Supermarket collection points and small warehouses need picked orders moved from store to car without tying up a person on every trip. They want an autonomous mobile robot that carries one crate and tows a loaded cart, working among staff and customers. Staff give orders standing, on a 10.1 inch touch screen (VESA 75 mount), and must be able to stop the robot, push it aside and free a cart when its power is off.

Floors are smooth, sometimes wet, with light spray from wheels. Crates are 600 x 400 mm, 410 mm high, with a 520 x 320 mm foot. Carts have two fixed wheels behind, swivel castors in front, and a 12 mm round tow bar, 217 mm above the floor, crosswise between ears 144 mm apart.

The maker is a small sheet-metal and machining shop. It has no press tools and can carry one small injection mould.

| Need | Target or limit |
|---|---|
| Volume | 100 a year |
| Deck load | 120 kg |
| Towed load, level floor | 1000 kg |
| Jerk at the coupling | 2 kN |
| Shift on one charge | 10 h: a third each standing, carrying, towing |
| Speed without cart | at least 1.4 m/s |
| Speed with cart, straight | at least 0.7 m/s |
| Stop with full cart, wet floor | within 2.5 m |
| Ramp, no cart, wet | 1:12 with full deck |
| Sills and hollows | 10 mm |
| Curve with cart, fixed wheels 1 m behind tow bar | 3 m radius |
| Coupling by itself | bar 15 mm high or low, 20 mm aside |
| Length with coupling, width, height | 1150, 750, 1050 mm |
| Mass, unloaded | 110 kg |
| Safety | ISO 3691-4 |

**Design reasoning**

**Grip decides the chassis**

I start with the cart. I take the robot at 85 kg, so the train weighs 1085 kg. At a rolling resistance of 0.02 it needs 1085 x 9.81 x 0.02 = 213 N to keep moving. Two small geared motors give that. The question is whether the tyres of an 85 kg robot can pass it to the floor, and above all whether they can brake with it.

Two drive wheels on the middle axle let the robot turn on the spot when it has no cart, and castors at the corners keep it upright. On a rigid frame, a 10 mm hollow under a drive wheel leaves it hanging. Separately sprung drive wheels follow the floor, but their load stays what the springs give, whatever lies on the deck. Say that is 525 N for the pair. On the wet ramp at friction 0.42 they hold 220 N, while 205 kg pulls downhill with 167 N. That leaves 0.26 m/s² for braking, which is too little.

So each drive wheel shares a rocker with a front castor. The pivot is 115 mm ahead of the axle, and the castor's axis is 140 mm ahead of the pivot. Deck load now reaches the drive wheels: I estimate 525 N on the pair with a bare deck and 860 N under 120 kg. On the same ramp that leaves (361 - 167) / 205 = 0.95 m/s². A light spring, 75 N as fitted, shifts some load from castor to wheel. The rocker swings 5 degrees each way between rubber rings, which takes a rise or hollow of about 15 mm under the drive wheel.

With a bare deck on a wet floor, that alone would leave 525 x 0.42 = 220 N of grip against the 213 N of rolling resistance, too little to start a full cart surely. So each rocker carries a 3.8 kg steel block above its gearbox, sawn from 80 x 50 mm bar and welded on before the gearbox's seat is bored. The blocks' middle lies 20 mm ahead of the axle, so 67 of their 74 N rest on the drive wheels, and the pair bears 592 N with a bare deck and 927 N under 120 kg. The robot comes to 92.5 kg and the rolling resistance to 214 N, against 249 N of wet grip.

With a bare deck and dry friction of 0.7 the tyres could pull about 430 N, since pulling presses the drive wheels down a little harder. The nose would lift at an estimated 425 N or a little more, so the drives are limited to 400 N with a cart on. After rolling resistance, 186 N remains to accelerate the train at 0.17 m/s². That is gentle, but enough.

The 400 N ask 20 N m of each 200 mm wheel. A bought 48 V gearmotor of 1.27 N m with a 20:1 gearbox at 90 percent gives 22.9 N m rated and 45 N m peak, and 150 rpm, or 1.57 m/s. Its own output bearings carry the wheel. The two motors lie end to end with 16 mm between them, and the battery lies above them.

**One crate, one console, one coupling in 1150 mm**

The crate lies crosswise behind a console at the front. From the console's brow to the coupling's tail that makes 1037 mm. Lengthwise, the crate would add 200 mm and break the limit.

People may stand on any side, and the robot must reverse to fetch a cart, so one front scanner will not do. Two 270 degree safety scanners stand at opposite corners, 172 mm above the floor. The other two corners are closed, and the radio aerials sit there outside the steel, behind plastic. Because the base repeats after half a turn, both bumpers come from one tool, and so do both corner caps.

The frame is S235: 4.76 mm floor plates, 25.4 mm wide tube and thin sheet, mostly cut by laser or saw, and welded. No piece needs a press tool. The pivot lugs are reamed in line after welding, since welding would pull finished bores out of line. The deck is 7.94 mm aluminium with a 4.76 mm hatch under the crate. If 1200 N is spread over the hatch's 392 x 410 mm opening, the hatch sees about 15 MPa.

The upper cover is vacuum-formed ABS and the hollow bumpers are rotomoulded HDPE; at this volume both suit cheap tools. The one injection mould goes to the corner cap, which needs screw posts, ribs and locating fingers in one piece.

**Catching a loose tow bar**

A plain narrow hook would be simplest. At 16 mm wide, though, it lets the bar wander 64 mm either way between the ears and turn on the hook as on a second hinge. I use a 94 mm wide fork that squares itself to the bar, on a drawbar that swivels and pitches. Ramps in the fork's mouths take the bar 20 mm high or low, and the ears leave 25 mm each side.

The fork makes drawbar and cart one trailer, so all steering happens at the swivel, 430 mm behind the drive axle. The tow bar lies 185 mm further back. On a 3 m radius, with the cart's fixed wheels 1 m behind the bar, the angle is atan(0.43/3) + asin(1.185/3.03) = 31 degrees. The robot halts at 35, and rubber buffers stand at 38.

A hook of 42CrMo4, 15.9 mm thick, closes over the bar. Its pivot lies on the line of pull, so the 2 kN jerk does not reach the actuator; the hook's arm sees just under 50 MPa. The 10 mm hitch pins are in double shear at 13 MPa. The 20 mm swivel pin bends with 2 kN x 32.5 mm = 65 N m, or 83 MPa. The pull goes on through a cross beam and two brackets to the frame; the slotted uprights at the tail carry none of it. A small self-locking actuator moves the hook, and taking out one shoulder screw frees it by hand.

The drawbar's underside is 18 mm above the scan plane. It dips into the plane once a cart pitches it 5 degrees down. With a cart on, the rear scanner's field must leave that place out.

**Power, signals and leads**

The shift averages about 185 W, so ten hours take 1850 Wh. A 48 V, 45 Ah pack holds 2160 Wh. Power gear sits in the rear bay and control gear in the front one, each on a rubber-mounted plate. Two contactors in series feed the drives. A safety controller reads the two-channel stop button, scanners, encoders and hitch sensors. "Cart on" is a latched state, so a lost signal cannot raise the speed limit.

Leads run through saddles over the wheel houses. Motor cables hang in a slack loop under the floor, since the motors swing with the rockers. Floor plates, bulkheads, grommets and foam seals are there to keep spray out of the bays.

**Building and reaching it**

The welded frame is painted, then takes rear castors, scanners, aerials and bumpers. Complete rockers go in from below. Gear plates and battery drop in from above, followed by lights, caps and cover. Console and deck go on as one, and the coupling is bolted on last. The battery comes out through the hatch, and the control plugs are reached through a door in the console's back.

**Against the brief**

- Volume, 100 a year: met, with one injection mould and no press tools.
- Deck load, 120 kg: met, with 15 MPa in the hatch, at most 690 x 410 / 8 / 452 = 78 MPa in the deck's 43 mm wide bridge before it (5052-H32 yields at 130 MPa or more), and under 50 kg at rest on each castor, rated at 120 kg in front and 150 kg behind. The crate's 520 mm foot fits between rails 572 mm apart.
- Towing 1000 kg on the level: met on a dry floor by calculation. On a wet one, with a bare deck, 249 N of grip against 214 N of rolling resistance leaves 35 N. That starts the train at 0.03 m/s², so it takes some 22 s to reach 0.7 m/s; to be tested.
- 2 kN jerk: met in the pins and hook worked above, with 83 MPa at most; even tripled at the swivel pin's sharp collar, that stays under C45's yield of about 300 MPa. The beam, brackets and welds are to be tested.
- 10 h shift: met on paper with a new battery, with 14 percent left. The pack must be changed once age takes it under 1850 Wh. Towing without a break lasts only about 7.5 h.
- Speed: met, 1.57 m/s alone and 0.8 m/s with a cart on the straight. On a 3 m curve I hold it to 0.55 m/s.
- Stopping, wet: braking takes a little load off the drive wheels, and the remaining 243 N or so gives 0.22 m/s², so 1.7 m from 0.8 m/s with 0.3 s of reaction. Met by calculation; to be tested.
- Wet 1:12 ramp: 389 N of grip against 173 N; to be tested. With a full cart and a bare deck the wet tyres hold on only about 2 percent, so towing stays on level floors. The computer bars slopes from every route while a cart is on.
- 10 mm sills and hollows: the drive wheels follow 15 mm. Whether the 80 mm front castors climb a 10 mm sill in every state of load is to be tested. From rest they need 88 percent of their load as push, which under a full deck is about all that wet tyres hold; larger castors or a run-up must be worked out.
- 3 m curve: met, 31 of 35 degrees.
- Coupling: by their geometry the mouths take a bar 20 mm high or low and 25 mm aside. Friction at their lips works against this, so it is to be tested.
- Size: met, 1037 x 676 x 935 mm. The corner edges will add to the width, for which 37 mm is free on each side.
- Mass: 92.5 kg is my specification, but the pieces add up to an estimated 105 kg. Both are under 110 kg, but the corner edges and the hand release must share the 5 kg that remain; to be weighed.
- ISO 3691-4: missed at the closed corners, and otherwise to be assessed. Each closed corner leaves a narrow shadow between the scanners' fields, which is the price of two scanners. A leg there could be struck as the robot sets off or turns, so each closed corner needs a pressure-sensitive edge that stops it; up to what speed that is enough has to be worked out.
- Screen: met, 10.1 inch, VESA 75, sloped and 865 mm up for people standing.
- Power off: stopping is met, since the brakes then drop with 2 x 1.3 x 20 / 0.1 = 520 N, above the wet tyres' grip. Freeing a cart is met, by the shoulder screw and a 3 mm hex key, which must be kept on the robot. Pushing the robot aside is missed: springs apply the motors' brakes, and the button that releases them needs battery power. Both gearmotors need brakes with a hand release, worked from outside by a lever that springs back; this may make them longer, and only 16 mm is free between them.
- Spray: to be tested; I claim no protection rating.

The corner edges and the hand release are not yet in the model that follows. Both hold up its release.

design.py (build123d, millimetres) builds the pieces and their assembly, and ends with product, the parts list, where each made piece names the folder of its shop programs. Its other words: bodies: what moves as one, the first standing still; joins: how the copies of a body hold; joints: a tree, each at 0 in the pose drawn; after: joints that move first; holds_by: the pair that keeps a setting, or hand, or load; stops: copies that meet at the end of a range; loops: pins that close a linkage; couples: gears, screws, belts and cables; rolls: how it runs on the floor; springs: their two ends; cables: drawn only; order: each copy with the way it comes from, and how far; show: about six seconds of the product at work; comes_out: pulls right out; along: threaded on before the wire is fixed; bends: pressed aside as the other moves; carries: the load of its use; yearly: how many are made in a year; spec: the ratings, loads, sizes and flows of such a product; drives: what moves each axis; tools: tool points with their payload; unit: two parts of one bought reducer or screw. Part 1 of 4:

FILE: design.py
"""An autonomous mobile robot that carries a crate and tows a cart. x is forward, y left, z up."""
import functools
import math

from build123d import *


# ---- Stock
THIN, SHEET, PLATE, THICK = 1.9, 3.04, 4.76, 7.94
TUBE, TUBE_WALL, TUBE_R = 25.4, 2.1, 3
CLEAR = {3: 3.4, 4: 4.5, 5: 5.5, 6: 6.6, 8: 9}  # clearance holes, ISO 273
PITCH = {3: 0.5, 4: 0.7, 5: 0.8, 6: 1, 8: 1.25}
FRAME_NUT_HOLE, FRAME_NUT_HEAD, RIVET_NUT_HOLE, RIVET_NUT_HEAD = 7, 1, 9, 1.5
RIVET_NUTS = {5: (FRAME_NUT_HOLE, 10, FRAME_NUT_HEAD, 6.5, 12), 6: (RIVET_NUT_HOLE, 13, RIVET_NUT_HEAD, 10, 16.5)}  # hole, head's diameter and height, depths of the thread's ends
SIDES, SIDE_NAMES = (1, -1), ("left", "right")
ENDS = (0, 180)  # the base repeats after half a turn

# ---- Skin of the base; an inset is measured inward from the widest outline
HALF_L, HALF_W, CORNER_R = 378, 338, 70
SKIRT_Z, SKIRT_INSET = 45, 24
CREASE_Z, SLOT_TOP = 165, 182
SCAN_Z = SLOT_TOP - 10  # the scan plane, 9 above the side band's run-on
COVER_DRAFT, COVER_WALL, COVER_EDGE_R, COVER_SHEET = 5, 3.5, 12, 5
SEAM_X, SEAM_Y = (150, 176, 245), (165, 191, 250)  # the closed corners' edges at the slot's top, the crease and the skirt
SEAM_GAP = 3
BUMPER_DEEP, BUMPER_WALL, BUMPER_KNEE_Z, BUMPER_NOSE_R, BUMPER_END_R = 42, 3, 112, 9, 5
BUMPER_NUT_Z, BUMPER_NUT_X, BUMPER_NUT_Y = 106, 170, 90
CLOSED_CORNER = (HALF_L - CORNER_R, CORNER_R - HALF_W)
CAP_WALL, CAP_EDGE_R = 3, 6
CAP_LIP_INSET, CAP_SEAT, CAP_WELL, CAP_SCREW_R = 42, 4, (14, 11), 28
CAP_EAR_INSET, CAP_WING = 11, (200, 215)  # an ear of the floor plate stands close behind the cap's wall, out to this x and y on its wings
CAP_RIB, CAP_RIB_R, CAP_RIB_DRAFT, CAP_WING_RIBS, CAP_WING_RIB_INSET = 1.4, 0.8, 0.5, (245, 240), 19  # a rib's top; x and y of those that bear under the ear
CAP_FINGER, CAP_FINGER_H, CAP_FINGER_INSET, CAP_FINGER_PLAY, CAP_FINGER_LEAD = 2, 6, 8.8, 0.4, 12  # they lap behind the cover's edge; the lead-in is an angle
CAP_SCREWS = [(CLOSED_CORNER[0] + CAP_SCREW_R, CLOSED_CORNER[1]), (CLOSED_CORNER[0], CLOSED_CORNER[1] - CAP_SCREW_R)]
BAND_T, BAND_NOSE, BAND_WALL, BAND_FOOT, BAND_SLOPE, BAND_H = 3, 16, 46, 62, 30, 67
BAND_SCREW_INSET, BAND_LOW, BAND_WHEEL_GAP = 53, 30, 121
# The bands' walls begin 110 from a scanner's axis and 12 outside it, within the shadow of the closed corner; the side band runs on below the scan plane.
END_BAND, END_BAND_SCREWS = (-200, 170), (-140, 0, 140)  # along y
SIDE_BAND, SIDE_BAND_RUN_ON, SIDE_BAND_SCREWS = (-210, 210), 22, (-135, 135)  # along x
STRIP_INSET, STRIP_W, STRIP_T, STRIP_SHORT = 37, 10, 2, 10
WINDOW_Z, WINDOW_L, WINDOW_H, PANE_LAP, PANE_T = 228, 84, 20, 7, 2
LEAD_Y, LEAD_Z, LEAD_HOLE = 100, 262, 12  # the hitch lead's way out

# ---- Frame
FLOOR_Z, FLOOR_INSET, BAY_X = 128, 44, 117
FLOOR_TOP = FLOOR_Z + PLATE
TAB_W, TAB_Z, RELIEF = 30, 94, 5
MEMBER_H, WEB_Y, WEB_FLANGE_Y, WEB_ARCH_X, WEB_ARCH_Z = 38.1, 165, 262, 100, 160
MEMBER_X = BAY_X + TUBE / 2
RAIL_Z, RAIL_X, RAIL_Y = 259, 320, 268
RAIL_TOP = RAIL_Z + TUBE
COVER_TOP = RAIL_TOP + FRAME_NUT_HEAD + COVER_WALL
VENT_D = 3.5
SADDLE_Y, SADDLE, SADDLE_WALL, SADDLE_HOLE = 220, (36, 16, 5), 1.5, 4.8
COVER_SCREWS_X, COVER_SCREWS_Y = (-130, 130), (-150, 150)
BOSS_D, BOSS_CLEAR, BRACKET_BOSS_X, DECK_BOSS_X = 18, 28, (-305, -230), 30
OUTRIGGER_X, OUTRIGGER_L, OUTRIGGER_BOSS_Y = 272, 30, 298  # the deck's front screws stand beside the console, so both lift off as one
TRAY_Z, TRAY_LIP = 167, 33
WALL_INSET, WALL_CABLE_HOLE, BULKHEAD_GAP = 63, 26, 3
WALL_WAYS = {"lead": (-LEAD_Y, 245), "lights": (155, 146)}  # y and z in the front wall
AERIAL, AERIAL_STUD, AERIAL_HOLE, AERIAL_Z = (36, 55), (12, 12), 12.5, 215  # one on each wall's closed corner, outside the steel and right behind the ABS cover
MOTOR_WAY_X, MOTOR_WAY_HOLE = 172, 20
CASTOR_PLATE, CASTOR_PLATE_T, CASTOR_HOLES, WELD_NUT_HOLE = (85, 100), 3, (60, 80), 10.5  # the weld nut's pilot, DIN 929 M8
CASTOR_X, CASTOR_Y, CASTOR_D, CASTOR_W, CASTOR_HUB, CASTOR_TRAIL = -238, 198, 100, 32, 44, 38  # the rear pair; all four sweep 9 or more clear of the bumpers
FRONT_CASTOR_X, FRONT_CASTOR_Y, FRONT_CASTOR_D, FRONT_CASTOR_W, FRONT_CASTOR_HUB, FRONT_CASTOR_TRAIL = 255, 215, 80, 30, 40, 30

# ---- Suspension
WHEEL_D, WHEEL_W, TRACK = 200, 50, 520
AXLE_Z = WHEEL_D / 2
# Each arm is a rocker with a drive wheel behind its pivot and a front castor ahead of it, and a spring that shifts load to the wheel.
# A weight on each arm gives the wheels grip on wet floors.
# The drive wheels bear 592 N with a bare deck and 927 N under 120 kg. Bare, they could pull 430 N on a dry floor (friction 0.7), and the nose would lift
# at 425 N, so the drives' current limit is set to 400 N of pull while a cart is on. The 1000 kg rating is for level floors: at friction 0.6 the tyres
# brake with 344 N (under 120 kg the brakes' 520 N are the limit), which stops that cart from 0.8 m/s in 1.3 m, reaction time included.
PIVOT_X, PIVOT_Z, PIVOT_D, PIVOT_Y, PIVOT_LEAD_IN = 115, 55, 16, 221, 0.5
ARM_SWING = 5  # each way: a rise or hollow of 15 under the drive wheel
ARM_Y, ARM_EYE_R, ARM_HEAD_R, ARM_BEND_R, ARM_NOSE_X = 220, 22, 46, 10, 208
SHELF_X, SHELF_Z, SHELF_TAIL_W = 150, 102, 40
ARM_WEIGHT, ARM_WEIGHT_X = (120, 50, 80), 20  # it swings 5 or more clear of the spring and the strap's nut
SLEEVE_D, SLEEVE_L, ARM_BUSH = 28, 60, (16, 22, 16, 28, 3)  # bush: bore, outside, length, and its flange's diameter and thickness
END_PLAY, PIN_SLACK = 0.4, 0.6
LUG_R, LUG_FOOT, LUG_GAP = 15, 36, SLEEVE_L + 2 * ARM_BUSH[4] + 2 * END_PLAY
PIN_PLAY = 0.04
RIB_GRIP = 0.2  # bought plugs grip by ribs; they are drawn plain and this much over size
STRUT_X, STRUT_Y, SEAT_Z, SEAT_W, SEAT_SLOT, SEAT_SLOT_BACK = -76, 190, 100, 46, (22, 13), 0.7
STRUT_TOP = RAIL_Z - SHEET
STRUT_TRAVEL = round((PIVOT_X - STRUT_X) * math.sin(math.radians(ARM_SWING)))
ROD_COLLAR, ROD_COLLAR_T, ROD_GUIDE, ROD_STEM, ROD_THREAD_L, ROD_RELIEF, ROD_RELIEF_D = 34, 4, 22, 10, 14, 2.5, 6.3
RING_T, WASHER_T = 8, 1.5
SPRING_OD, SPRING_WIRE, SPRING_COILS, SPRING_FREE = 31, 3, 15, 182  # 75 N as fitted
SPRING_L = STRUT_TOP - ROD_COLLAR_T - SEAT_Z
BUMP_RING_Z, DROOP_RING_Z = SEAT_Z + STRUT_TRAVEL, SEAT_Z - THICK - STRUT_TRAVEL - RING_T

# ---- Gearmotor and wheel, both bought whole; the motor's stations run inward from the gearbox's rear face
RATIO, MOTOR_TORQUE, MOTOR_PEAK, MOTOR_RPM, GEAR_EFFICIENCY = 20, 1.27, 2.5, 3000, 0.9
GEAR_D, GEAR_L, GEAR_PILOT, GEAR_PCD, GEAR_ANGLES = 80, 80, 60, 70, (45, 135, 225, 315)
OUTPUT_D, OUTPUT_COLLAR, OUTPUT_SEAT, OUTPUT_END = 20, 25, 15, 51
WHEEL_KEY, WHEEL_KEY_DEPTHS = (6, 28), (3.5, 2.8)  # DIN 6885: width and length; depth in shaft and hub
RIM_D, RIM_BORE, HUB_D, HUB_L, HUB_WEB, HUB_HOLE, HUB_HOLE_R, HUB_HOLES = 170, 156, 40, 37, 8, 32, 50, 6
MOTOR_Y = ARM_Y - GEAR_L
MOTOR_W, MOTOR_L, MOTOR_FLANGE, MOTOR_SEAMS, MOTOR_PILOT, PILOT_L, MOTOR_PCD = 60, 132, 8, (68, 108), 50, 3, 70  # 60 mm servo flange
SHAFT_D, SUN_D, ROTOR_D, ROTOR_SPAN = 14, 20, 32, (18, 58)
MOTOR_PLUGS, MOTOR_PLUG_L = {"motor": (96, 20), "encoder": (122, 15)}, 30  # station, diameter

# ---- Deck and console
DECK_L, DECK_W, DECK_R, DECK_TOP = 730, 650, 55, 310
DECK_Z = DECK_TOP - THICK
DECK_SINK, WOOD_SINK, HATCH_SINK = 18, 10, 11.3  # countersinks
HATCH_WAY, CONSOLE_WAY, WAY_W, WAY_R = (-275, 117), (160, 280), 410, 15  # openings along x under the crate and under the console
HATCH_LAP, HATCH_SCREW_Y, HATCH_SCREWS_X = (11, 28), 224, (-250, -79, 92)
GROOVE_AT, GROOVE, FOAM_STRIP = 3.1, (4.76, 2), (4, 3)  # the seal under the hatch
KERB_AT, KERB = 1, (8, 6)  # keeps water on the deck from the opening under the console
COVER_WAY, COVER_WAY_W = (-294, 294), 478  # both gear plates lift out through it
DECK_SEAL, DECK_SEAL_SPAN = (19, 19), (-314, 314)  # between cover and deck
HATCH_TOP = DECK_TOP + PLATE
CRATE_RAIL_X, CRATE_RAIL_Y, CRATE_RAIL_L, CRATE_RAIL_T, CRATE_RAIL_H, CRATE_RAIL_R, CRATE_RAIL_EDGE = -80, 302, 400, 32, 100, 6, 4
CRATE_RAIL_SCREWS, PILOT_D, PILOT_DEPTH = (-150, 0, 150), 3.5, 46
CONSOLE_W, CONSOLE_R = 560, 3
FOOT_REAR, FOOT_FRONT, BROW, RIDGE, TOP_REAR = (135, DECK_TOP), (295, DECK_TOP), (395, 795), (240, 935), (172, 935)
FOOT_W, FOOT_X, FOOT_SCREWS_X, FOOT_SCREW_Y, FOOT_BAR = 32, (145, 259), (160, 244), 262, (110, 24)
FOOT_DOWEL_X, DOWEL_D, DOWEL_L, DOWEL_HOLE, DOWEL_LEAD_IN = sum(FOOT_SCREWS_X) / 2, 6, 16, 6.2, 0.8
FOOT_WAY = 13  # in the sides' flanges: the foot bars are drilled through these after welding, up to 2.5 off their middles
DOOR_AT, DOOR_WAY, DOOR_LAP, DOOR_STANDOFF, DOOR_STANDOFF_HOLE, DOOR_SEAL, DOOR_SEAL_AT = 300, (500, 460), 24, 4, 7.1, (6, 3), 1.5
SCREEN_W, SCREEN_H, BEZEL_T = 236, 158, 8  # the housing holds its 229 x 149 display module in front of the panel
SCREEN_BODY, SCREEN_DEEP, VESA = (200, 126), 20, 75
CLAMP_W, SCREEN_PLUG, SCREEN_GAP, SCREEN_SEAL_T = 110, 80, 2, 3
ISOLATOR_X, ISOLATOR_Z, ISOLATOR_HOLE = 250, 620, 22.5  # in the left side
BUTTON_Y, BUTTON_STEP, BUTTON_HOLE = -232, 55, 22.3
SERVICE_Y, SERVICE_UP, SERVICE_HOLE = 127, 10, 8.2
CHARGE_X, CHARGE_Z, CHARGE_FLANGE, CHARGE_CUT, CHARGE_SCREWS = 215, 357, (42, 22), (22, 15), 33

# ---- Tail frame and hitch
UPRIGHT, UPRIGHT_X, UPRIGHT_Y, UPRIGHT_Z, UPRIGHT_TOP = 30, -475, 260, 220, 422
STUB_L, STUB_Z = 65, UPRIGHT_Z - UPRIGHT / 2  # the bar at an upright's foot, kept short of the swinging crate
T_SLOT, T_LIP, T_WIDE, T_DEEP, T_CORE = 8.2, 2.2, 16.5, 9, 6.8  # 30 series, slot 8
TAIL_Y = UPRIGHT_Y - UPRIGHT / 2
BRACKET_TOP, BRACKET_KNEE_X, BRACKET_FOOT_X, BRACKET_FOOT_Y = 420, -365, (-350, -212), 284
BRACKET_HOLES = [(-430, 385, 40), (-380, 375, 40), (-330, 364, 34), (-430, 342, 24)]
BRACKET_LEG_X, BRACKET_LEG_Z, UPRIGHT_SCREWS_Z = -397, 192, (240, 305, 408)  # the beam is welded between the legs, so the uprights carry no pull
# The coupling between the uprights. All of it lies above the scanner slot. The 1000 kg rating is for a cart with two fixed wheels at its rear,
# which follows the drawbar through a curve: the dolly at 27 degrees on a radius of 2 m, a cart 1200 long at 32 degrees on 3 m. The robot halts at 35 degrees,
# so the buffers are end stops only; they bear the drives' whole steering effort (105 N m: 1.2 kN, 0.9 MPa, 2 degrees further) before the crate reaches an upright.
SWIVEL_X, SWIVEL_RANGE, PITCH_RANGE, LATCH_RANGE = -430, 38, 10, 45
JAW_Z = SCAN_Z + 18  # the drawbar's underside: it reaches the scan plane only when a cart pitches it 5 degrees down
TOW_Z = JAW_Z + 27
BEAM_W, BEAM_H, BEAM_Z = 50.8, 38.1, TOW_Z + 29
BEAM_TOP = BEAM_Z + BEAM_H
BARREL_D, BARREL_L, BARREL_Z, SWIVEL_BUSH = 33.8, 46, BEAM_Z - 4, (20, 25, 20, 30, 2.5)
SWIVEL_D, COLLAR_D, COLLAR_T, BLADE_T, BLADE_Z, SHIM_T = 20, 50, 5, 16, TOW_Z - 13, 1
COLLAR_TOP = BARREL_Z - SWIVEL_BUSH[4]
TOW_D, TOW_EARS, HOOK_X, THROAT, TOW_SLACK, HITCH_PIN_D = 12, 150, -135, 50, 1, 10
JAW_W, JAW_NOSE, JAW_BACK, MAST_ROOT = 17, 26, TOW_Z + 20, -48
JAW_FLOOR, CHEEK_Y = JAW_Z + PLATE, JAW_W / 2 + PLATE
JAW_SHOULDER = TOW_Z + (COLLAR_TOP - COLLAR_T - TOW_Z) * math.cos(math.radians(PITCH_RANGE)) - math.sqrt(COLLAR_D**2 - JAW_W**2) / 2 * math.sin(math.radians(PITCH_RANGE))
FORK_X, FORK_TAIL, FORK_W, FORK_MOUTH, FORK_RAMP = HOOK_X - 20, HOOK_X - 77, 94, 21, 20  # the mouths take a bar 20 high or low and 25 aside, and square the drawbar to it
HOOK_T, HOOK_EYE_R, HOOK_HOLE, HOOK_TOOTH, HOOK_LUG_R = 15.88, 14, 10.2, 17, 9
HOOK_LUG, MAST_PIN, SENSOR_AT, SENSOR_GAP = (-64, 34), (7, 162), (12, 36), 1  # from the hook's pivot
LATCH_SENSOR = (8, 30)
# The bar sensor looks down on the tow bar where it lies under pull, so pull and skew hardly change its gap: 1 to 3.3, against 3.8 assured on a round bar.
BAR_SENSOR, BAR_SENSOR_X, BAR_SENSOR_Y, SENSOR_SHELF_EDGE = (12, 45), HOOK_X - THROAT - TOW_SLACK, 32, 12
FORK_TOP = 2 * TOW_Z - JAW_Z
MAST_R, MAST_PIN_L, CLEVIS_D, CLEVIS_L, CLEVIS_HOLE = 10, 26, 6, 20, 6.1
MAST_HOLE = DOWEL_D - 0.02  # reamed under size, so that the cheeks grip the actuator's m6 pin
ACTUATOR_W, ACTUATOR_CASE, ACTUATOR_MOTOR, ACTUATOR_ROD, ACTUATOR_NUT, ACTUATOR_FORK = 16, 76, (18, 54), 9, (12, 6), (14, 8, 14)  # fork: width, tapped prong, depth
FORK_SEAT = (HOOK_T + PIN_SLACK) / 2
ACTUATOR_L = math.dist(HOOK_LUG, MAST_PIN)
ACTUATOR_STROKE = ACTUATOR_L - (Vector(HOOK_LUG).rotate(Axis.Z, -LATCH_RANGE) - Vector(MAST_PIN)).length
EYE_X, EYE_Z, EYE_D, EYE_WIRE, EYE_OUT = HOOK_X + 15, TOW_Z + 115, 6, 2.5, 8
CENTRING_OD, CENTRING_WIRE, CENTRING_COILS, CENTRING_FREE = 18, 1.8, 58, 135  # two against each other: 0.2 N m a degree, and they bear the drawbar's weight
PAD = (40, 14, 10)
BUFFER, BUFFER_STUD, BUFFER_AT, BUFFER_Z = (40, 20), 23, 90, TOW_Z + 4  # they meet the cheeks this far behind the swivel
STOP_ANGLE_W, STOP_ANGLE_L = 56, 85
HITCH_BOX, HITCH_BOX_EARS, HITCH_BOX_EAR_T, HITCH_BOX_PLUGS = (30, 44, 20), 60, 4, (14, 22)
TRUNK_D, TRUNK_X, TRUNK_DROP = 14, 36, 12  # the trunk's angled plug
BRIDGE_Z, BRIDGE_KNEE_Y, BRIDGE_RISE = BEAM_TOP + FRAME_NUT_HEAD, 40, 22
MAGNET, MAGNET_GAP, ANGLE_SENSOR = (6, 3), 1.5, (12, 40)

# ---- Electrics
POWER_D, CHARGE_D, ENCODER_CABLE_D, HITCH_LEAD_D, CAMERA_CABLE_D, DATA_D, SIGNAL_D, THIN_D = 5, 7, 6, 6, 6, 5, 4, 3  # cables
MOTOR_CABLE_D = 10  # screened, for flexing: 4 x 1.5 mm2 and a brake pair
MOTOR_LOOP_Z = 78  # the bottom of the slack loops under the floor
BATTERY = (226, 320, 110)
BATTERY_Z, BATTERY_PORT_Z = TRAY_Z + THIN, 244
BATTERY_PORTS = {"plus": 115, "minus": -2, "charge": -115, "data": 60}  # along y, all on its rear end, under the hatch
STRAP_W, STRAP_SCREW_Y, STRAP_GAP, STRAP_PAD, STRAP_PAD_Y = 40, 187, 2.8, (40, 28, 4), 142
MOUNT_H, MOUNTS = 15, {end: [(x, s * y) for x, y in ((158, near), far) for s in SIDES] for end, near, far in ((1, 161, (282, 158)), (-1, 211, (285, 185)))}  # front and rear bay; the studs pass behind the castors' plates
GEAR_PLATE_X, GEAR_PLATE_Z = (146, 292), FLOOR_TOP + MOUNT_H
BAY_Z, PORT_Z, PLUG_H = GEAR_PLATE_Z + PLATE, 215, 6
POWER_HALF, CONTROL_HALF, POWER_NOTCH = 222, 205, (44, 106)
DIN_W, DIN_H = 35, 7.5  # top-hat rail, EN 60715
POWER_RAIL, CONTROL_RAIL = (-245, 2, 350), (220, -112, 180)  # x, y, length
IN_OUT = {"in": (-30, 0), "out": (30, 0)}
CONTACTOR_PLUGS = {"in": (-30, 0), "right": (30, -11), "left": (30, 11), "pre-charge": (15, 0), "coil and mirror": (0, 0)}
SAFETY_PLUGS = ("supply", "right drive", "stop", "reset", "release", "rear scanner", "right speed", "switch", "board", "computer",
                "coil and mirror 1", "coil and mirror 2", "coil and mirror 3", "hitch", "front scanner", "left drive", "left speed")
RAIL_UNITS = {  # x, y, width, plugs on top
    "Pre-charge relay": (POWER_RAIL[0], -161, 18, {"in": (30, 0), "out": (-30, 0), "coil and mirror": (0, 0)}),
    "Converter 12 V": (POWER_RAIL[0], -128, 44, IN_OUT),
    "Converter 24 V": (POWER_RAIL[0], -80, 48, {**IN_OUT, "hook": (0, 12)}),
    "Distribution block": (POWER_RAIL[0], -24, 60, {"24 V": (-30, -20), "12 V": (-30, 0), "contactor": (-30, 20), "plus": (0, 20), "right": (30, -18), "left": (0, -2), "minus": (30, 22)}),
    "Contactor-1": (POWER_RAIL[0], 77, 44, CONTACTOR_PLUGS),
    "Contactor-2": (POWER_RAIL[0], 31, 44, CONTACTOR_PLUGS),
    "Fuse holder": (POWER_RAIL[0], 115, 27, {"in": (30, 0), "out": (-30, 0)}),
    "Hook driver": (POWER_RAIL[0], 141, 22, {"motor": (-11, 0), "orders": (11, 0), "supply": (33, 0)}),
    "Hitch block": (POWER_RAIL[0], 165, 24, {"motor": (-33, 0), "trunk": (-11, 0), "controller": (11, 0), "orders": (33, 0)}),
    "Harness block": (CONTROL_RAIL[0], -176, 44, {f"{pole} {end}": (x, y) for pole, y in (("charge", -14), ("fuse", 0), ("bus", 14)) for end, x in (("base", -30), ("console", CHARGE_X - CONTROL_RAIL[0]))}),
    "Safety controller": (CONTROL_RAIL[0], -118, 66, dict(zip(SAFETY_PLUGS, [(x, y) for y in (-24, -8, 8, 24) for x in range(-34, 35, 17)]))),
    "Ethernet switch": (CONTROL_RAIL[0], -70, 26, {name: (17 * (i - 2), 0) for i, name in enumerate(("supply", "rear scanner", "computer", "front scanner", "router"))}),
    "Router": (CONTROL_RAIL[0], -41, 28, {"in": (-34, 0), "rear aerial": (10, 0), "front aerial": (34, 0)}),
}
UNIT_DEEP = 90
RESISTOR_AT, RESISTOR, RESISTOR_TAG, RESISTOR_HOLES = (-232, -200), (50, 29, 16), 32, [Pos(s * 20, s * 10.7) for s in SIDES]
DRIVE_X, DRIVE_Y, DRIVE_SIZE, DRIVE_EARS = -172, 130, (34, 118), 132
DRIVE_PLUGS = {name: 17 * (i - 3) for i, name in enumerate(("minus", "plus", "bus", "motor", "encoder", "safe", "speed"))}  # outward along y
PC_AT, PC_SIZE, PC_EARS = (220, 110), (114, 96), (90, 108)
PC_PLUGS = dict(zip(("battery", "screen", "service", "board", "switch", "camera", "supply", "left drive", "right drive", "safety"), [(x, y) for y in (-30, 30) for x in range(-50, 51, 20)]))
BOARD_AT, BOARD_SIZE, BOARD_T, BOARD_HOLES, STANDOFF, STANDOFF_HOLE = (220, 14), (120, 64), 1.6, (110, 54), 10, 4.2
BOARD_Z = GEAR_PLATE_Z + STANDOFF
BOARD_PLUGS = {"supply": (-40, -25), "serial": (-14, -25), "front lights": (38, 25), "left lights": (12, 25)}
SCANNER_AT, SCANNER_W, SCANNER_Z, SCANNER_HOLES, SCANNER_PORT_Z = (320, 280), 80, (145, 184, 238), (42, 34), 211
CAMERA, CAMERA_SCREWS, CAMERA_OFFSET, CAMERA_BRACKET_W = (25, 90, 25), 45, 15, 64

# ---- Payload
CRATE, CRATE_FOOT, CRATE_LIP, CRATE_WALL, CRATE_RIBS = (400, 600, 410), (320, 520), 16, 2.5, (0, 25, 47, 80)
CRATE_X, CART_X = -50, -440  # the cart's middle from the swivel
DOLLY_Z, DOLLY_BED, DOLLY_TOP, DOLLY_WHEEL_D, DOLLY_CASTORS = 100, 125, 180, 75, (280, 480)
DOLLY_TRAILS = (0, 0, 25, 25)  # two fixed wheels behind, two swivel castors in front

UP = (Align.CENTER, Align.CENTER, Align.MIN)
DOWN = (Align.CENTER, Align.CENTER, Align.MAX)


# ---------------------------------------------------------------- Sketches and places


def outline(*corners, on=Plane.XY):
    """A face through corners (x, y); a third number rounds that corner, or chamfers it if it is negative."""
    with BuildSketch() as face:
        Polygon(*[c[:2] for c in corners], align=None)
        for x, y, size in (c for c in corners if len(c) > 2 and c[2]):
            corner = face.vertices().sort_by_distance((x, y, 0))[0]
            fillet(corner, size) if size > 0 else chamfer(corner, -size)
    return on * face.sketch


def folded(t, r, *points, on=Plane.XY):
    """The section of a sheet that lies to the left of the points, t thick, with inside radius r."""
    ways = [(Vector(b) - Vector(a)).normalized() for a, b in zip(points, points[1:])]
    near, far = [], []
    for (x, y), u, v in zip(points, ways[:1] + ways, ways + ways[-1:]):
        turn, reach = round(u.cross(v).Z, 6), t / (1 + u.dot(v))
        near.append((x, y, turn and r + t * (turn > 0)))
        far.append((x - (u.Y + v.Y) * reach, y + (u.X + v.X) * reach, turn and r + t * (turn < 0)))
    return outline(*near, *far[::-1], on=on)


def turned(*steps):
    """Half the section of a round piece about z, from corners (diameter, z) or (diameter, z, -chamfer)."""
    return outline(*[(d / 2, *rest) for d, *rest in steps], on=Plane.XZ)


def plan(inset, z):
    """The base's outline at a height."""
    with BuildSketch(Plane.XY.offset(z)) as face:
        RectangleRounded(2 * (HALF_L - inset), 2 * (HALF_W - inset), CORNER_R - inset)
    return face.sketch


def opening(span, margin=0, wide=WAY_W):
    """An opening in deck or cover from one x to another, so much larger all round."""
    with BuildSketch() as face:
        with Locations((sum(span) / 2, 0)):
            RectangleRounded(span[1] - span[0] + 2 * margin, wide + 2 * margin, WAY_R + margin)
    return face.sketch


def facing(at, way, x=None):
    """A place whose z axis points along way."""
    return Location(Plane(at, x_dir=x or ((0, 1, 0) if abs(way[0]) > 0.5 else (1, 0, 0)), z_dir=way))


def circle_of(pcd, angles, z=0):
    return [Pos(pcd / 2 * math.cos(math.radians(a)), pcd / 2 * math.sin(math.radians(a)), z) for a in angles]


def grid_of(size, z=0):
    return [Pos(i * size[0] / 2, j * size[1] / 2, z) for i in (-1, 1) for j in (-1, 1)]


def each(outer, inner):
    return [a * b for a in outer for b in inner]


def cover_inset(z):
    return (z - CREASE_Z) * math.tan(math.radians(COVER_DRAFT))


def on_cover(turn, reach, along, z):
    """A place on the cover's wall, looking outward; turn 0 is the front."""
    return Rot(0, 0, turn) * facing((reach - cover_inset(z), along, z), (math.cos(math.radians(COVER_DRAFT)), 0, math.sin(math.radians(COVER_DRAFT))))


def on_edge(a, b, share):
    """A place on the console's face from a to b, looking outward, with its y axis up the face."""
    run = Vector(b[0] - a[0], 0, b[1] - a[1])
    out = Vector(run.Z, 0, -run.X).normalized()
    return facing(Vector(a[0], 0, a[1]) + run * share, tuple(out), (0, math.copysign(1, out.X), 0))


FLIP = Rot(180, 0, 0)
HALVES = [Rot(0, 0, a) for a in ENDS]
WINDOW_AT = on_cover(0, HALF_L, 0, WINDOW_Z)
ISOLATOR_AT = facing((ISOLATOR_X, CONSOLE_W / 2, ISOLATOR_Z), (0, 1, 0))
LEAD_AT = on_cover(180, HALF_L, -LEAD_Y, LEAD_Z)
PANEL_AT = on_edge(BROW, RIDGE, 0.5)
SCREEN_AT = PANEL_AT * Pos(0, 0, SCREEN_GAP)
BACK_L = math.dist(TOP_REAR, FOOT_REAR)
BACK_AT = on_edge(TOP_REAR, FOOT_REAR, 1 - DOOR_AT / BACK_L)
RESET_AT, STOP_AT, RELEASE_AT = (PANEL_AT * Pos(BUTTON_Y, k * BUTTON_STEP) for k in (1, 0, -1))
SERVICE_AT = PANEL_AT * Pos(SERVICE_Y, SERVICE_UP)
CHARGE_AT = facing((CHARGE_X, -CONSOLE_W / 2, CHARGE_Z), (0, -1, 0))
CHARGE_HOLES = [Pos(s * CHARGE_SCREWS / 2, 0) for s in SIDES]
DOOR_HOLES = [Pos(s * (DOOR_WAY[0] + DOOR_LAP) / 2, k * DOOR_WAY[1] / 2) for s in SIDES for k in (-1, 0, 1)] + [Pos(0, s * (DOOR_WAY[1] + DOOR_LAP) / 2) for s in SIDES]
CASTORS = [Pos(CASTOR_X, s * CASTOR_Y, FLOOR_Z) for s in SIDES]
FRONT_CASTORS = [Pos(FRONT_CASTOR_X, s * FRONT_CASTOR_Y, SHELF_Z) for s in SIDES]
CASTOR_AXLE = facing((-CASTOR_TRAIL, 0, CASTOR_D / 2 - FLOOR_Z), (0, 1, 0))
FRONT_CASTOR_AXLE = facing((-FRONT_CASTOR_TRAIL, 0, FRONT_CASTOR_D / 2 - SHELF_Z), (0, 1, 0))
MOTOR_WAYS = {name: [(-MOTOR_WAY_X, s * (MOTOR_Y - station)) for s in SIDES] for name, (station, _) in MOTOR_PLUGS.items()}
CORNERS = each(HALVES, [facing((*SCANNER_AT, 0), (0, 0, 1), (1, 1, 0)) * Pos(-SCANNER_W / 2, 0)])
WALL_HOLES = {name: facing((HALF_L - WALL_INSET, y, z), (1, 0, 0)) for name, (y, z) in WALL_WAYS.items()}
AERIAL_AT = facing((SCANNER_AT[0], -SCANNER_AT[1], AERIAL_Z), (1, -1, 0), (1, 1, 0)) * Pos(0, 0, -SCANNER_W / 2)
SCANNER_PORT = facing((0, 0, SCANNER_PORT_Z), (-1, 0, 0))
SCANNER_SCREWS = each([SCANNER_PORT], grid_of(SCANNER_HOLES))
BUMPER_NUTS = [facing((HALF_L - BUMPER_DEEP, s * BUMPER_NUT_Y, BUMPER_NUT_Z), (-1, 0, 0)) for s in SIDES] + [facing((s * BUMPER_NUT_X, HALF_W - BUMPER_DEEP, BUMPER_NUT_Z), (0, -1, 0)) for s in SIDES]
BOSSES = [Pos(x, s * RAIL_Y) for x in (*BRACKET_BOSS_X, DECK_BOSS_X) for s in SIDES] + [Pos(OUTRIGGER_X, s * OUTRIGGER_BOSS_Y) for s in SIDES]
COVER_SCREWS = [Pos(x, s * RAIL_Y) for x in COVER_SCREWS_X for s in SIDES] + [Pos(s * (RAIL_X - TUBE / 2), y) for y in COVER_SCREWS_Y for s in SIDES]
CAMERA_NUTS = [facing((RAIL_X, s * CAMERA_SCREWS / 2, RAIL_Z + TUBE / 2), (1, 0, 0)) for s in SIDES]
BEAM_NUTS = [Pos(SWIVEL_X, LEAD_Y + s * HITCH_BOX_EARS / 2, BEAM_TOP) for s in SIDES]
FRAME_NUTS = each([Pos(0, 0, RAIL_TOP)], COVER_SCREWS) + CAMERA_NUTS
STRAP_NUTS = [Pos(0, s * STRAP_SCREW_Y, RAIL_Z) for s in SIDES]
HATCH_SCREWS = [Pos(x, s * HATCH_SCREW_Y) for x in HATCH_SCREWS_X for s in SIDES]
RAIL_ENDS = [facing((i * RAIL_X, s * RAIL_Y, RAIL_Z + TUBE / 2), (i, 0, 0)) for i in SIDES for s in SIDES]
OUTRIGGER_ENDS = [facing((OUTRIGGER_X, s * (RAIL_Y + TUBE / 2 + OUTRIGGER_L), RAIL_Z + TUBE / 2), (0, s, 0)) for s in SIDES]
CRATE_RAILS = [Pos(CRATE_RAIL_X, s * CRATE_RAIL_Y, DECK_TOP) for s in SIDES]
RAIL_HOLES = [Pos(CRATE_RAIL_X + x, s * CRATE_RAIL_Y) * FLIP for s in SIDES for x in CRATE_RAIL_SCREWS]
FOOT_SCREWS = [Pos(x, s * FOOT_SCREW_Y) for s in SIDES for x in FOOT_SCREWS_X]
FOOT_DOWELS = [Pos(FOOT_DOWEL_X, s * FOOT_SCREW_Y) for s in SIDES]
FOOT_BAR_SCREWS = [Pos(x - FOOT_DOWEL_X, 0) for x in FOOT_SCREWS_X]
DRIVES = [Pos(DRIVE_X, s * DRIVE_Y, BAY_Z) * Rot(0, 0, 90 - 90 * s) for s in SIDES]
DRIVE_HOLES = [Pos(0, s * DRIVE_EARS / 2) for s in SIDES]


def din_screws(rail):
    return [Pos(rail[0], rail[1] + s * (rail[2] / 2 - 15)) for s in SIDES]


# ---------------------------------------------------------------- Frame


def tube(w, h, length):
    """Rectangular tube along z, about the origin."""
    with BuildPart() as part:
        with BuildSketch():
            RectangleRounded(w, h, TUBE_R)
            RectangleRounded(w - 2 * TUBE_WALL, h - 2 * TUBE_WALL, TUBE_R - TUBE_WALL, mode=Mode.SUBTRACT)
        extrude(amount=length / 2, both=True)
    return part.part


def tube_with_holes(w, h, length, holes):
    """holes: (diameter, z, +1 or -1 for the wall on that side of y)."""
    with BuildPart() as part:
        add(tube(w, h, length))
        for d, z, wall in holes:
            with Locations(facing((0, 0, z), (0, wall, 0))):
                Cylinder(d / 2, h, align=UP, mode=Mode.SUBTRACT)
    return part.part


MEMBER_L, POST_L, TIE_L = 2 * WEB_Y, RAIL_Z - FLOOR_TOP - MEMBER_H, 2 * RAIL_Y - TUBE


def make_cross_member():
    return tube_with_holes(TUBE, MEMBER_H, MEMBER_L, [(VENT_D, 0, 1)])


def make_post():
    return tube_with_holes(TUBE, TUBE, POST_L, [(VENT_D, 0, 1)])


def make_top_rail():
    return tube_with_holes(TUBE, TUBE, 2 * RAIL_X, [(FRAME_NUT_HOLE, x, 1) for x in COVER_SCREWS_X])


def make_outrigger():
    return tube(TUBE, TUBE, OUTRIGGER_L)


def make_middle_tie():
    return tube_with_holes(TUBE, TUBE, TIE_L, [(SADDLE_HOLE, s * SADDLE_Y, 1) for s in SIDES])


def make_end_tie():
    with BuildPart() as tie:
        add(tube_with_holes(TUBE, TUBE, TIE_L, [(FRAME_NUT_HOLE, y, 1) for y in COVER_SCREWS_Y]))
        with Locations(*[facing((0, 0, s * CAMERA_SCREWS / 2), (1, 0, 0)) for s in SIDES]):
            Cylinder(FRAME_NUT_HOLE / 2, TUBE, align=UP, mode=Mode.SUBTRACT)  # for the camera bracket
    return tie.part


def floor_plate(mounts):
    """As it lies in the front bay."""
    nose, edge = HALF_L - FLOOR_INSET, HALF_W - FLOOR_INSET
    tab_x, tab_y = (v - BUMPER_DEEP - RIVET_NUT_HEAD for v in (HALF_L, HALF_W))
    ear_x, ear_y = HALF_L - CAP_EAR_INSET, CAP_EAR_INSET - HALF_W
    root, drop = 3 * PLATE, TAB_Z - FLOOR_Z
    with BuildPart() as plate:
        with BuildSketch():
            add(outline((BAY_X, -edge), (nose, -edge, CORNER_R - FLOOR_INSET), (nose, edge, CORNER_R - FLOOR_INSET), (BAY_X, edge)))
            add(outline((CAP_WING[0], ear_y, 3), (ear_x, ear_y, CORNER_R - CAP_EAR_INSET), (ear_x, -CAP_WING[1], 3), (CAP_WING[0], -CAP_WING[1])))
            with Locations(*[(tab_x, s * BUMPER_NUT_Y) for s in SIDES]):
                RectangleRounded(2 * root, TAB_W + 2 * RELIEF, 1.5, mode=Mode.SUBTRACT)
            with Locations(*[(BUMPER_NUT_X, s * tab_y) for s in SIDES]):
                RectangleRounded(TAB_W + 2 * RELIEF, 2 * root, 1.5, mode=Mode.SUBTRACT)
            with Locations(*CAP_SCREWS):
                Circle(5 / 2, mode=Mode.SUBTRACT)  # M5
            with Locations(*mounts, *[(HALF_L - BAND_SCREW_INSET, y) for y in END_BAND_SCREWS], *[(SIDE_BAND_SCREWS[1], s * (HALF_W - BAND_SCREW_INSET)) for s in SIDES]):
                Circle(4 / 2, mode=Mode.SUBTRACT)  # M4
        extrude(amount=PLATE)
        for s in SIDES:  # tabs for the bumpers
            extrude(folded(PLATE, PLATE, (tab_x, drop), (tab_x, PLATE), (tab_x - root, PLATE), on=Plane.XZ.offset(s * BUMPER_NUT_Y)), amount=TAB_W / 2, both=True)
            across = Plane((BUMPER_NUT_X, 0, 0), x_dir=(0, s, 0), z_dir=(s, 0, 0))
            extrude(folded(PLATE, PLATE, (tab_y, drop), (tab_y, PLATE), (tab_y - root, PLATE), on=across), amount=TAB_W / 2, both=True)
        with Locations(*[facing((tab_x, s * BUMPER_NUT_Y, BUMPER_NUT_Z - FLOOR_Z), (1, 0, 0)) for s in SIDES], facing((BUMPER_NUT_X, 0, BUMPER_NUT_Z - FLOOR_Z), (0, 1, 0))):
            Cylinder(CLEAR[6] / 2, 2 * HALF_W, mode=Mode.SUBTRACT)
    return plate.part


def make_front_floor_plate():
    return floor_plate(MOUNTS[1])


def make_rear_floor_plate():
    """It goes in after half a turn."""
    with BuildPart() as plate:
        add(floor_plate(MOUNTS[-1]))
        with Locations(*each([Pos(-CASTOR_X, s * CASTOR_Y) for s in SIDES], grid_of(CASTOR_HOLES))):
            Hole(WELD_NUT_HOLE / 2)
        with Locations(*[(-x, y) for ways in MOTOR_WAYS.values() for x, y in ways]):
            Hole(MOTOR_WAY_HOLE / 2)
    return plate.part


def make_web():
    """Wall and roof of a wheel house; the roof takes the wheel spring."""
    with BuildPart() as web:
        extrude(folded(SHEET, SHEET, (WEB_FLANGE_Y - WEB_Y, RAIL_Z), (0, RAIL_Z), (0, FLOOR_TOP), on=Plane.YZ), amount=BAY_X + TUBE, both=True)
        extrude(outline((-WEB_ARCH_X, 0), (WEB_ARCH_X, 0), (WEB_ARCH_X, WEB_ARCH_Z, 20), (-WEB_ARCH_X, WEB_ARCH_Z, 20), on=Plane.XZ), amount=2 * SHEET, both=True, mode=Mode.SUBTRACT)
        with Locations(*[(s * STRUT_X, STRUT_Y - WEB_Y, RAIL_Z) for s in SIDES]):
            Hole(CLEAR[8] / 2)
        with Locations((0, STRAP_SCREW_Y - WEB_Y, RAIL_Z)):
            Hole(RIVET_NUT_HOLE / 2)
    return web.part


def make_bulkhead():
    """Drawn in y and height. It shuts a wheel house off from a bay, out to the light band and, above that, to the cover."""
    inner, band, rail = WEB_Y + SHEET, HALF_W - BAND_WALL - BAND_T - 1, RAIL_Y + TUBE / 2 + 1
    ear = [(HALF_W - COVER_WALL - BULKHEAD_GAP - cover_inset(z), z, corner) for z, corner in ((FLOOR_TOP + BAND_H + 2, 3), (RAIL_TOP - BULKHEAD_GAP, 8))]
    with BuildPart() as wall:
        with BuildSketch():
            add(outline((inner, FLOOR_TOP), (band, FLOOR_TOP), (band, ear[0][1], 2), *ear, (rail, ear[1][1], 2), (rail, RAIL_Z), (WEB_FLANGE_Y + 1, RAIL_Z), (WEB_FLANGE_Y + 1, STRUT_TOP), (inner, STRUT_TOP, -SHEET)))
        extrude(amount=THIN / 2, both=True)
    return wall.part


def make_bay_wall():
    """As it stands in the front bay: it closes the bay from bulkhead to bulkhead and from the floor to the rails, its left corner carries a scanner and its right one an aerial."""
    end, side, corner = HALF_L - WALL_INSET, HALF_W - WALL_INSET, CORNERS[0].position.X + CORNERS[0].position.Y
    half = [(end, corner - end), (corner - side, side), (BAY_X + THIN, side)]
    with BuildPart() as wall:
        extrude(folded(THIN, THIN, *[(x, -y) for x, y in half[::-1]], *half, on=Plane.XY.offset(FLOOR_TOP)), amount=RAIL_Z - FLOOR_TOP)
        with BuildSketch(Plane(CORNERS[0] * SCANNER_PORT)):
            Circle(WALL_CABLE_HOLE / 2)
            with GridLocations(*SCANNER_HOLES, 2, 2):
                Circle(CLEAR[5] / 2)
        extrude(amount=2 * THIN, both=True, mode=Mode.SUBTRACT)
        with Locations(*WALL_HOLES.values()):
            Hole(LEAD_HOLE / 2, 2 * THIN)
        with Locations(AERIAL_AT):
            Hole(AERIAL_HOLE / 2, 2 * THIN)
    return wall.part


def make_battery_tray():
    with BuildPart() as tray:
        extrude(folded(THIN, THIN, (-BAY_X, TRAY_LIP), (-BAY_X, 0), (BAY_X, 0), (BAY_X, TRAY_LIP), on=Plane.XZ), amount=WEB_Y, both=True)
    return tray.part


def make_pivot_lug():
    """About the pivot; it hangs under the floor plate."""
    top, heel = FLOOR_Z - PIVOT_Z, BAY_X - PIVOT_X
    with BuildPart() as lug:
        with BuildSketch():
            add(outline((heel, top), (-LUG_R, 0, LUG_R), (-LUG_R, -LUG_R, LUG_R - 3), (LUG_R, -LUG_R, LUG_R), (heel + LUG_FOOT, top)))
            Circle(PIVOT_D / 2, mode=Mode.SUBTRACT)  # H7
        extrude(amount=THICK / 2, both=True)
        chamfer(lug.edges().filter_by(GeomType.CIRCLE).filter_by(lambda e: e.is_closed), PIVOT_LEAD_IN)
    return lug.part


def make_deck_boss():
    high = DECK_Z - RAIL_TOP
    with BuildPart() as boss:
        revolve(turned((8, 0), (BOSS_D, 0), (BOSS_D, high, -0.8), (8, high)))  # M8 through
    return boss.part


# ---------------------------------------------------------------- Suspension


def make_left_arm():
    """About the axle; the gearbox bolts to its inner face, y = 0."""
    px, pz, seat, shelf = PIVOT_X, PIVOT_Z - AXLE_Z, SEAT_Z - AXLE_Z, SHELF_Z - AXLE_Z
    rear, front, root = STRUT_X - SEAT_W / 2, STRUT_X + SEAT_W / 2, seat - THICK - ARM_BEND_R - 1
    with BuildPart() as arm:
        with BuildSketch(Plane.XZ):
            add(outline((ARM_NOSE_X, shelf), (SHELF_X - 5, shelf, 10), (30, ARM_HEAD_R, 60), (front + 10, ARM_HEAD_R, 30), (front + 10, root - 6, 4), (front, root - 6, 4), (front, root),
                        (rear, root), (rear, 8 - ARM_HEAD_R, 6), (front, -ARM_HEAD_R, 40), (px + 10, pz - ARM_EYE_R - 1, ARM_EYE_R), (ARM_NOSE_X, shelf - 8, 3)))
            Circle(GEAR_PILOT / 2, mode=Mode.SUBTRACT)  # H7
            with Locations(*circle_of(GEAR_PCD, GEAR_ANGLES)):
                Circle(CLEAR[6] / 2, mode=Mode.SUBTRACT)
            with Locations((px, pz)):
                Circle(SLEEVE_D / 2 + 0.1, mode=Mode.SUBTRACT)
        extrude(amount=-THICK)
        reach = STRUT_Y - ARM_Y - 19
        extrude(folded(THICK, ARM_BEND_R, (THICK, root), (THICK, seat), (reach, seat), on=Plane.YZ.offset(rear)), amount=SEAT_W)
        with BuildSketch(Plane.XY.offset(seat)):
            with Locations((STRUT_X - SEAT_SLOT_BACK, STRUT_Y - ARM_Y)):
                SlotOverall(*SEAT_SLOT)  # the seat swings along the spring rod
        extrude(amount=-THICK, mode=Mode.SUBTRACT)
    return arm.part


def make_right_arm():
    with BuildPart() as arm:
        add(make_left_arm())
        mirror(about=Plane.XZ, mode=Mode.REPLACE)
    return arm.part


def make_castor_shelf():
    """About the front castor's axis; its tail is welded on the arm's nose."""
    (long, wide), tail = CASTOR_PLATE, SHELF_X - FRONT_CASTOR_X
    half = [(tail, SHELF_TAIL_W / 2, 3), (tail + 15, SHELF_TAIL_W / 2, 20), (-long / 2, wide / 2, 10), (long / 2, wide / 2, 8)]
    with BuildPart() as shelf:
        with BuildSketch():
            add(outline(*[(x, -y, r) for x, y, r in half], *half[::-1]))
            with GridLocations(*CASTOR_HOLES, 2, 2):
                Circle(8 / 2, mode=Mode.SUBTRACT)  # M8
        extrude(amount=THICK)
    return shelf.part


def make_arm_weight():
    """Sawn from flat bar and welded on the arm's top edge, before the gearbox's seat is bored."""
    with BuildPart() as weight:
        Box(*ARM_WEIGHT, align=UP)
    return weight.part


def sleeve(d, bore, length):
    with BuildPart() as part:
        revolve(turned((bore, 0, -0.5), (d, 0, -0.5), (d, length, -0.5), (bore, length, -0.5)))
    return part.part


def make_arm_sleeve():
    return sleeve(SLEEVE_D, ARM_BUSH[1], SLEEVE_L)


CIRCLIPS = {10: (9.6, 1, 1.8, 3.3), 16: (15.2, 1, 2.2, 3.7), 20: (19, 1.2, 2.6, 4)}  # DIN 471: groove, thickness, width, lug
PIN_HEAD_T, PIN_END = 3, 3
ARM_GRIP, HITCH_GRIP = LUG_GAP + 2 * THICK + PIN_SLACK, JAW_W + 2 * PLATE + PIN_SLACK


def headed_pin(d, grip):
    """The head bears on z = 0; a circlip groove lies beyond the grip."""
    groove, slot, shank = CIRCLIPS[d][0], CIRCLIPS[d][1] + 0.1, d - PIN_PLAY
    end = grip + slot + PIN_END
    with BuildPart() as pin:
        revolve(turned((0, -PIN_HEAD_T), (d + 5, -PIN_HEAD_T, -0.5), (d + 5, 0), (shank, 0), (shank, grip), (groove, grip), (groove, grip + slot), (shank, grip + slot), (shank, end, -1), (0, end)))
    return pin.part


def make_arm_pin():
    return headed_pin(PIVOT_D, ARM_GRIP)


ROD_GUIDE_END, ROD_STEM_END, ROD_TAP_L = STRUT_TOP - BUMP_RING_Z - RING_T, STRUT_TOP - DROOP_RING_Z, 18


def make_spring_rod():
    """Hangs from z = 0 along +z: collar, spring guide, stem and M8 end."""
    end = ROD_STEM_END + ROD_THREAD_L
    with BuildPart() as rod:
        revolve(turned((0, ROD_TAP_L), (8, ROD_TAP_L), (8, 0), (ROD_COLLAR, 0, -0.5), (ROD_COLLAR, ROD_COLLAR_T), (ROD_GUIDE, ROD_COLLAR_T), (ROD_GUIDE, ROD_GUIDE_END, -1),
                       (ROD_STEM, ROD_GUIDE_END), (ROD_STEM, ROD_STEM_END), (ROD_RELIEF_D, ROD_STEM_END),
                       (ROD_RELIEF_D, ROD_STEM_END + ROD_RELIEF), (8, ROD_STEM_END + ROD_RELIEF), (8, end, -0.8), (0, end)))
    return rod.part


def ring(d, bore, high):
    with BuildPart() as part:
        Cylinder(d / 2, high, align=UP)
        Hole(bore / 2)
    return part.part


def make_stop_ring():
    return ring(ROD_GUIDE, ROD_STEM - 0.4, RING_T)


def make_wheel_spring():
    return ring(SPRING_OD, SPRING_OD - 2 * SPRING_WIRE, SPRING_L)


# ---------------------------------------------------------------- Drive unit


def keyway(key, floor, at, deep=10):
    """The room for a round-ended key on the +x side of a shaft along z."""
    with BuildPart() as room:
        with BuildSketch(Plane.YZ.offset(floor)):
            with Locations((0, at)):
                SlotOverall(key[1], key[0], rotation=90)
        extrude(amount=deep)
    return room.part


def keyed_bore(d, key, depth):
    with BuildSketch() as face:
        Circle(d / 2)
        Rectangle(d / 2 + depth, key[0], align=(Align.MIN, Align.CENTER))
    return face.sketch

# The motor stands on its flange, z = 0; windings, bearings, brake and encoder are undrawn


def make_motor_case():
    corners = circle_of(MOTOR_PCD, GEAR_ANGLES)
    with BuildPart() as case:
        with BuildSketch():
            RectangleRounded(MOTOR_W, MOTOR_W, 4)
        extrude(amount=MOTOR_L)
        chamfer(case.edges().group_by(Axis.Z)[-1], 1)
        with Locations(*grid_of((MOTOR_W, MOTOR_W), MOTOR_FLANGE)):
            Cylinder(13, MOTOR_L, align=UP, mode=Mode.SUBTRACT)  # room for the flange screws
        with BuildSketch(*[Plane.XY.offset(z) for z in MOTOR_SEAMS]):
            Circle(MOTOR_W)
            Rectangle(MOTOR_W - 1, MOTOR_W - 1, mode=Mode.SUBTRACT)
        extrude(amount=1, mode=Mode.SUBTRACT)  # seams of the brake's and the encoder's covers
        with BuildSketch(Plane.XY.offset(MOTOR_FLANGE)):
            with Locations(*corners):
                Circle(4.25)
                RegularPolygon(2, 6, major_radius=False, mode=Mode.SUBTRACT)
        extrude(amount=5)  # the flange screws' heads
        Cylinder(MOTOR_PILOT / 2 - PIN_PLAY, PILOT_L, align=DOWN)
        for station, d in MOTOR_PLUGS.values():
            with Locations(facing((-MOTOR_W / 2, 0, station), (-1, 0, 0))):
                Cylinder(d / 2, MOTOR_PLUG_L, align=UP)  # keyed sockets, with their plugs in
        revolve(rotor_section(0.1), mode=Mode.SUBTRACT)
    return case.part


def rotor_section(play):
    (near, far), sun, end = ROTOR_SPAN, -GEAR_CARRIER[1] + 7 - GEAR_L, MOTOR_SEAMS[1] + 10
    shaft, rotor = SHAFT_D + play, ROTOR_D + 10 * play
    return turned((0, sun), (SUN_D, sun), (SUN_D, -PILOT_L - 2), (shaft, -PILOT_L - 2), (shaft, near - play), (rotor, near - play), (rotor, far + play), (shaft, far + play), (shaft, end + play), (0, end + play))


def make_motor_rotor():
    """With its shaft and the gearbox's sun."""
    with BuildPart() as rotor:
        revolve(rotor_section(0))
    return rotor.part


HUB_WEB_AT = (WHEEL_W - HUB_WEB) / 2


def make_wheel_hub():
    """z = 0 is its inner face."""
    with BuildPart() as hub:
        revolve(turned((OUTPUT_D, 0, -0.5), (HUB_D, 0), (HUB_D, HUB_WEB_AT), (RIM_BORE, HUB_WEB_AT), (RIM_BORE, 0), (RIM_D, 0), (RIM_D, WHEEL_W), (RIM_BORE, WHEEL_W),
                       (RIM_BORE, HUB_WEB_AT + HUB_WEB), (HUB_D, HUB_WEB_AT + HUB_WEB), (HUB_D, HUB_L), (OUTPUT_D, HUB_L)))
        with PolarLocations(HUB_HOLE_R, HUB_HOLES):
            Hole(HUB_HOLE / 2)
        extrude(keyed_bore(OUTPUT_D, WHEEL_KEY, WHEEL_KEY_DEPTHS[1]), amount=WHEEL_W, mode=Mode.SUBTRACT)
    return hub.part


def make_hub_washer():
    return ring(HUB_D - 6, CLEAR[8], PLATE)


def make_tyre():
    with BuildPart() as tyre:
        revolve(turned((RIM_D, 0), (WHEEL_D, 0, 5), (WHEEL_D, WHEEL_W, 5), (RIM_D, WHEEL_W)))
    return tyre.part


# The gearbox stands on its flange, z = 0, with the output along +z; its planet stages are undrawn and each bearing is one ring
GEAR_CARRIER, GEAR_BEARING, GEAR_BEARINGS_AT, GEAR_SEAL = (-62, -34), (25, 47, 12), (-32, -12), (25, 40, 7)
WHEEL_KEY_AT = (OUTPUT_SEAT + OUTPUT_END) / 2


def make_gearbox_seal():
    """Rotary shaft seal, DIN 3760 A; the air side is z = 0."""
    shaft, bore, wide = GEAR_SEAL
    with BuildPart() as seal:
        revolve(turned((shaft + 3, 0), (bore, 0, -0.5), (bore, wide, -0.5), (bore - 4, wide), (bore - 4, 2), (shaft + 4.5, 2), (shaft + 4.5, wide - 0.5), (shaft + 3, wide - 0.5), (shaft - 0.6, wide - 2), (shaft + 3, 2)))
    return seal.part


def make_gearbox_case():
    rear, room = -GEAR_L, GEAR_D - 14
    with BuildPart() as case:
        revolve(turned((MOTOR_PILOT, rear), (GEAR_D, rear, -1), (GEAR_D, 0, -1), (GEAR_PILOT - 0.03, 0), (GEAR_PILOT - 0.03, GEAR_SEAL[2], -0.5),
                       (GEAR_SEAL[1], GEAR_SEAL[2]), (GEAR_SEAL[1], 0), (GEAR_BEARING[1], 0), (GEAR_BEARING[1], GEAR_BEARINGS_AT[0]), (room, GEAR_BEARINGS_AT[0]), (room, rear + 16),
                       (SUN_D + 0.2, rear + 16), (SUN_D + 0.2, rear + 5), (MOTOR_PILOT, rear + 5)))
        with Locations(*circle_of(GEAR_PCD, GEAR_ANGLES)):
            Hole(6 / 2, 15)
    return case.part


def make_gearbox_output():
    with BuildPart() as output:
        revolve(turned((SUN_D + 1, GEAR_CARRIER[0]), (GEAR_D - 16, GEAR_CARRIER[0]), (GEAR_D - 16, GEAR_CARRIER[1]), (OUTPUT_COLLAR + 5, GEAR_CARRIER[1]), (OUTPUT_COLLAR + 5, GEAR_BEARINGS_AT[0]),
                       (OUTPUT_COLLAR, GEAR_BEARINGS_AT[0]), (OUTPUT_COLLAR, OUTPUT_SEAT), (OUTPUT_D, OUTPUT_SEAT), (OUTPUT_D, OUTPUT_END, -0.8), (8, OUTPUT_END), (8, OUTPUT_END - 22),
                       (0, OUTPUT_END - 22), (0, GEAR_CARRIER[1] - 6), (SUN_D + 1, GEAR_CARRIER[1] - 6)))
        add(keyway(WHEEL_KEY, OUTPUT_D / 2 - WHEEL_KEY_DEPTHS[0], WHEEL_KEY_AT), mode=Mode.SUBTRACT)
    return output.part


def make_key(key):
    with BuildPart() as part:
        add(keyway(key, 0, 0, key[0]))
    return part.part


# ---------------------------------------------------------------- Castors: the plate's top is z = 0, the wheel trails at -x


def make_castor_plate():
    with BuildPart() as plate:
        with BuildSketch():
            RectangleRounded(*CASTOR_PLATE, 7.5)
            with GridLocations(*CASTOR_HOLES, 2, 2):
                Circle(CLEAR[8] / 2, mode=Mode.SUBTRACT)
        extrude(amount=-CASTOR_PLATE_T)
        revolve(turned((0, -3), (46, -3), (59, -7.5), (12, -7.5), (12, -15.7), (18, -15.7), (12, -18.7), (0, -18.7)))  # upper race and king pin
    return plate.part


def castor_fork(top, axle, trail, hub, race):
    with BuildPart() as fork:
        extrude(folded(2.5, 3.75, (hub / 2 + 2.5, axle - 13), (hub / 2 + 2.5, top), (-hub / 2 - 2.5, top), (-hub / 2 - 2.5, axle - 13), on=Plane.YZ), amount=2 * race, both=True)
        extrude(outline((race / 2, top), (-race / 2, top), (-trail - 13, axle), (-trail - 10, axle - 13, 8), (-trail + 8, axle - 13, 8), (race / 2, top - 10), on=Plane.XZ), amount=race, both=True, mode=Mode.INTERSECT)
        revolve(turned((0, top), (race, top), (race - 5, top + 5), (0, top + 5)))  # lower race
        with Locations(facing((-trail, 0, axle), (0, 1, 0))):
            Cylinder(5, hub + 21)  # axle bolt
        for s in SIDES:
            with BuildSketch(Plane(facing((-trail, s * (hub / 2 + 2.5), axle), (0, s, 0)))):
                RegularPolygon(8, 6, major_radius=False)
            extrude(amount=6.5)
    return fork.part


def swivel_fork(axle, hub):
    with BuildPart() as fork:
        add(castor_fork(-13, axle.position.Z, -axle.position.X, hub, 64))
        Hole(6.1, 20)
    return fork.part


def make_castor_fork():
    return swivel_fork(CASTOR_AXLE, CASTOR_HUB)


def make_front_castor_fork():
    return swivel_fork(FRONT_CASTOR_AXLE, FRONT_CASTOR_HUB)


def castor_wheel(d, wide, hub):
    """About z."""
    half = [(10.2, hub / 2 - 0.2), (22, hub / 2 - 0.2), (22, 0.2 * wide), (0.7 * d, 0.2 * wide), (0.76 * d, wide / 2), (d, wide / 2, 5)]
    with BuildPart() as wheel:
        revolve(turned(*half, *[(a, -z, *rest) for a, z, *rest in half[::-1]]))
    return wheel.part


# ---------------------------------------------------------------- Covers


def hood(wall, low):
    """The upper cover as a solid, so much inside its skin, down to a height."""
    with BuildPart() as part:
        extrude(plan(wall / math.cos(math.radians(COVER_DRAFT)) + cover_inset(low), low), amount=COVER_TOP - wall - low, taper=COVER_DRAFT)
        fillet(part.edges().group_by(Axis.Z)[-1], COVER_EDGE_R - wall)
    return part.part
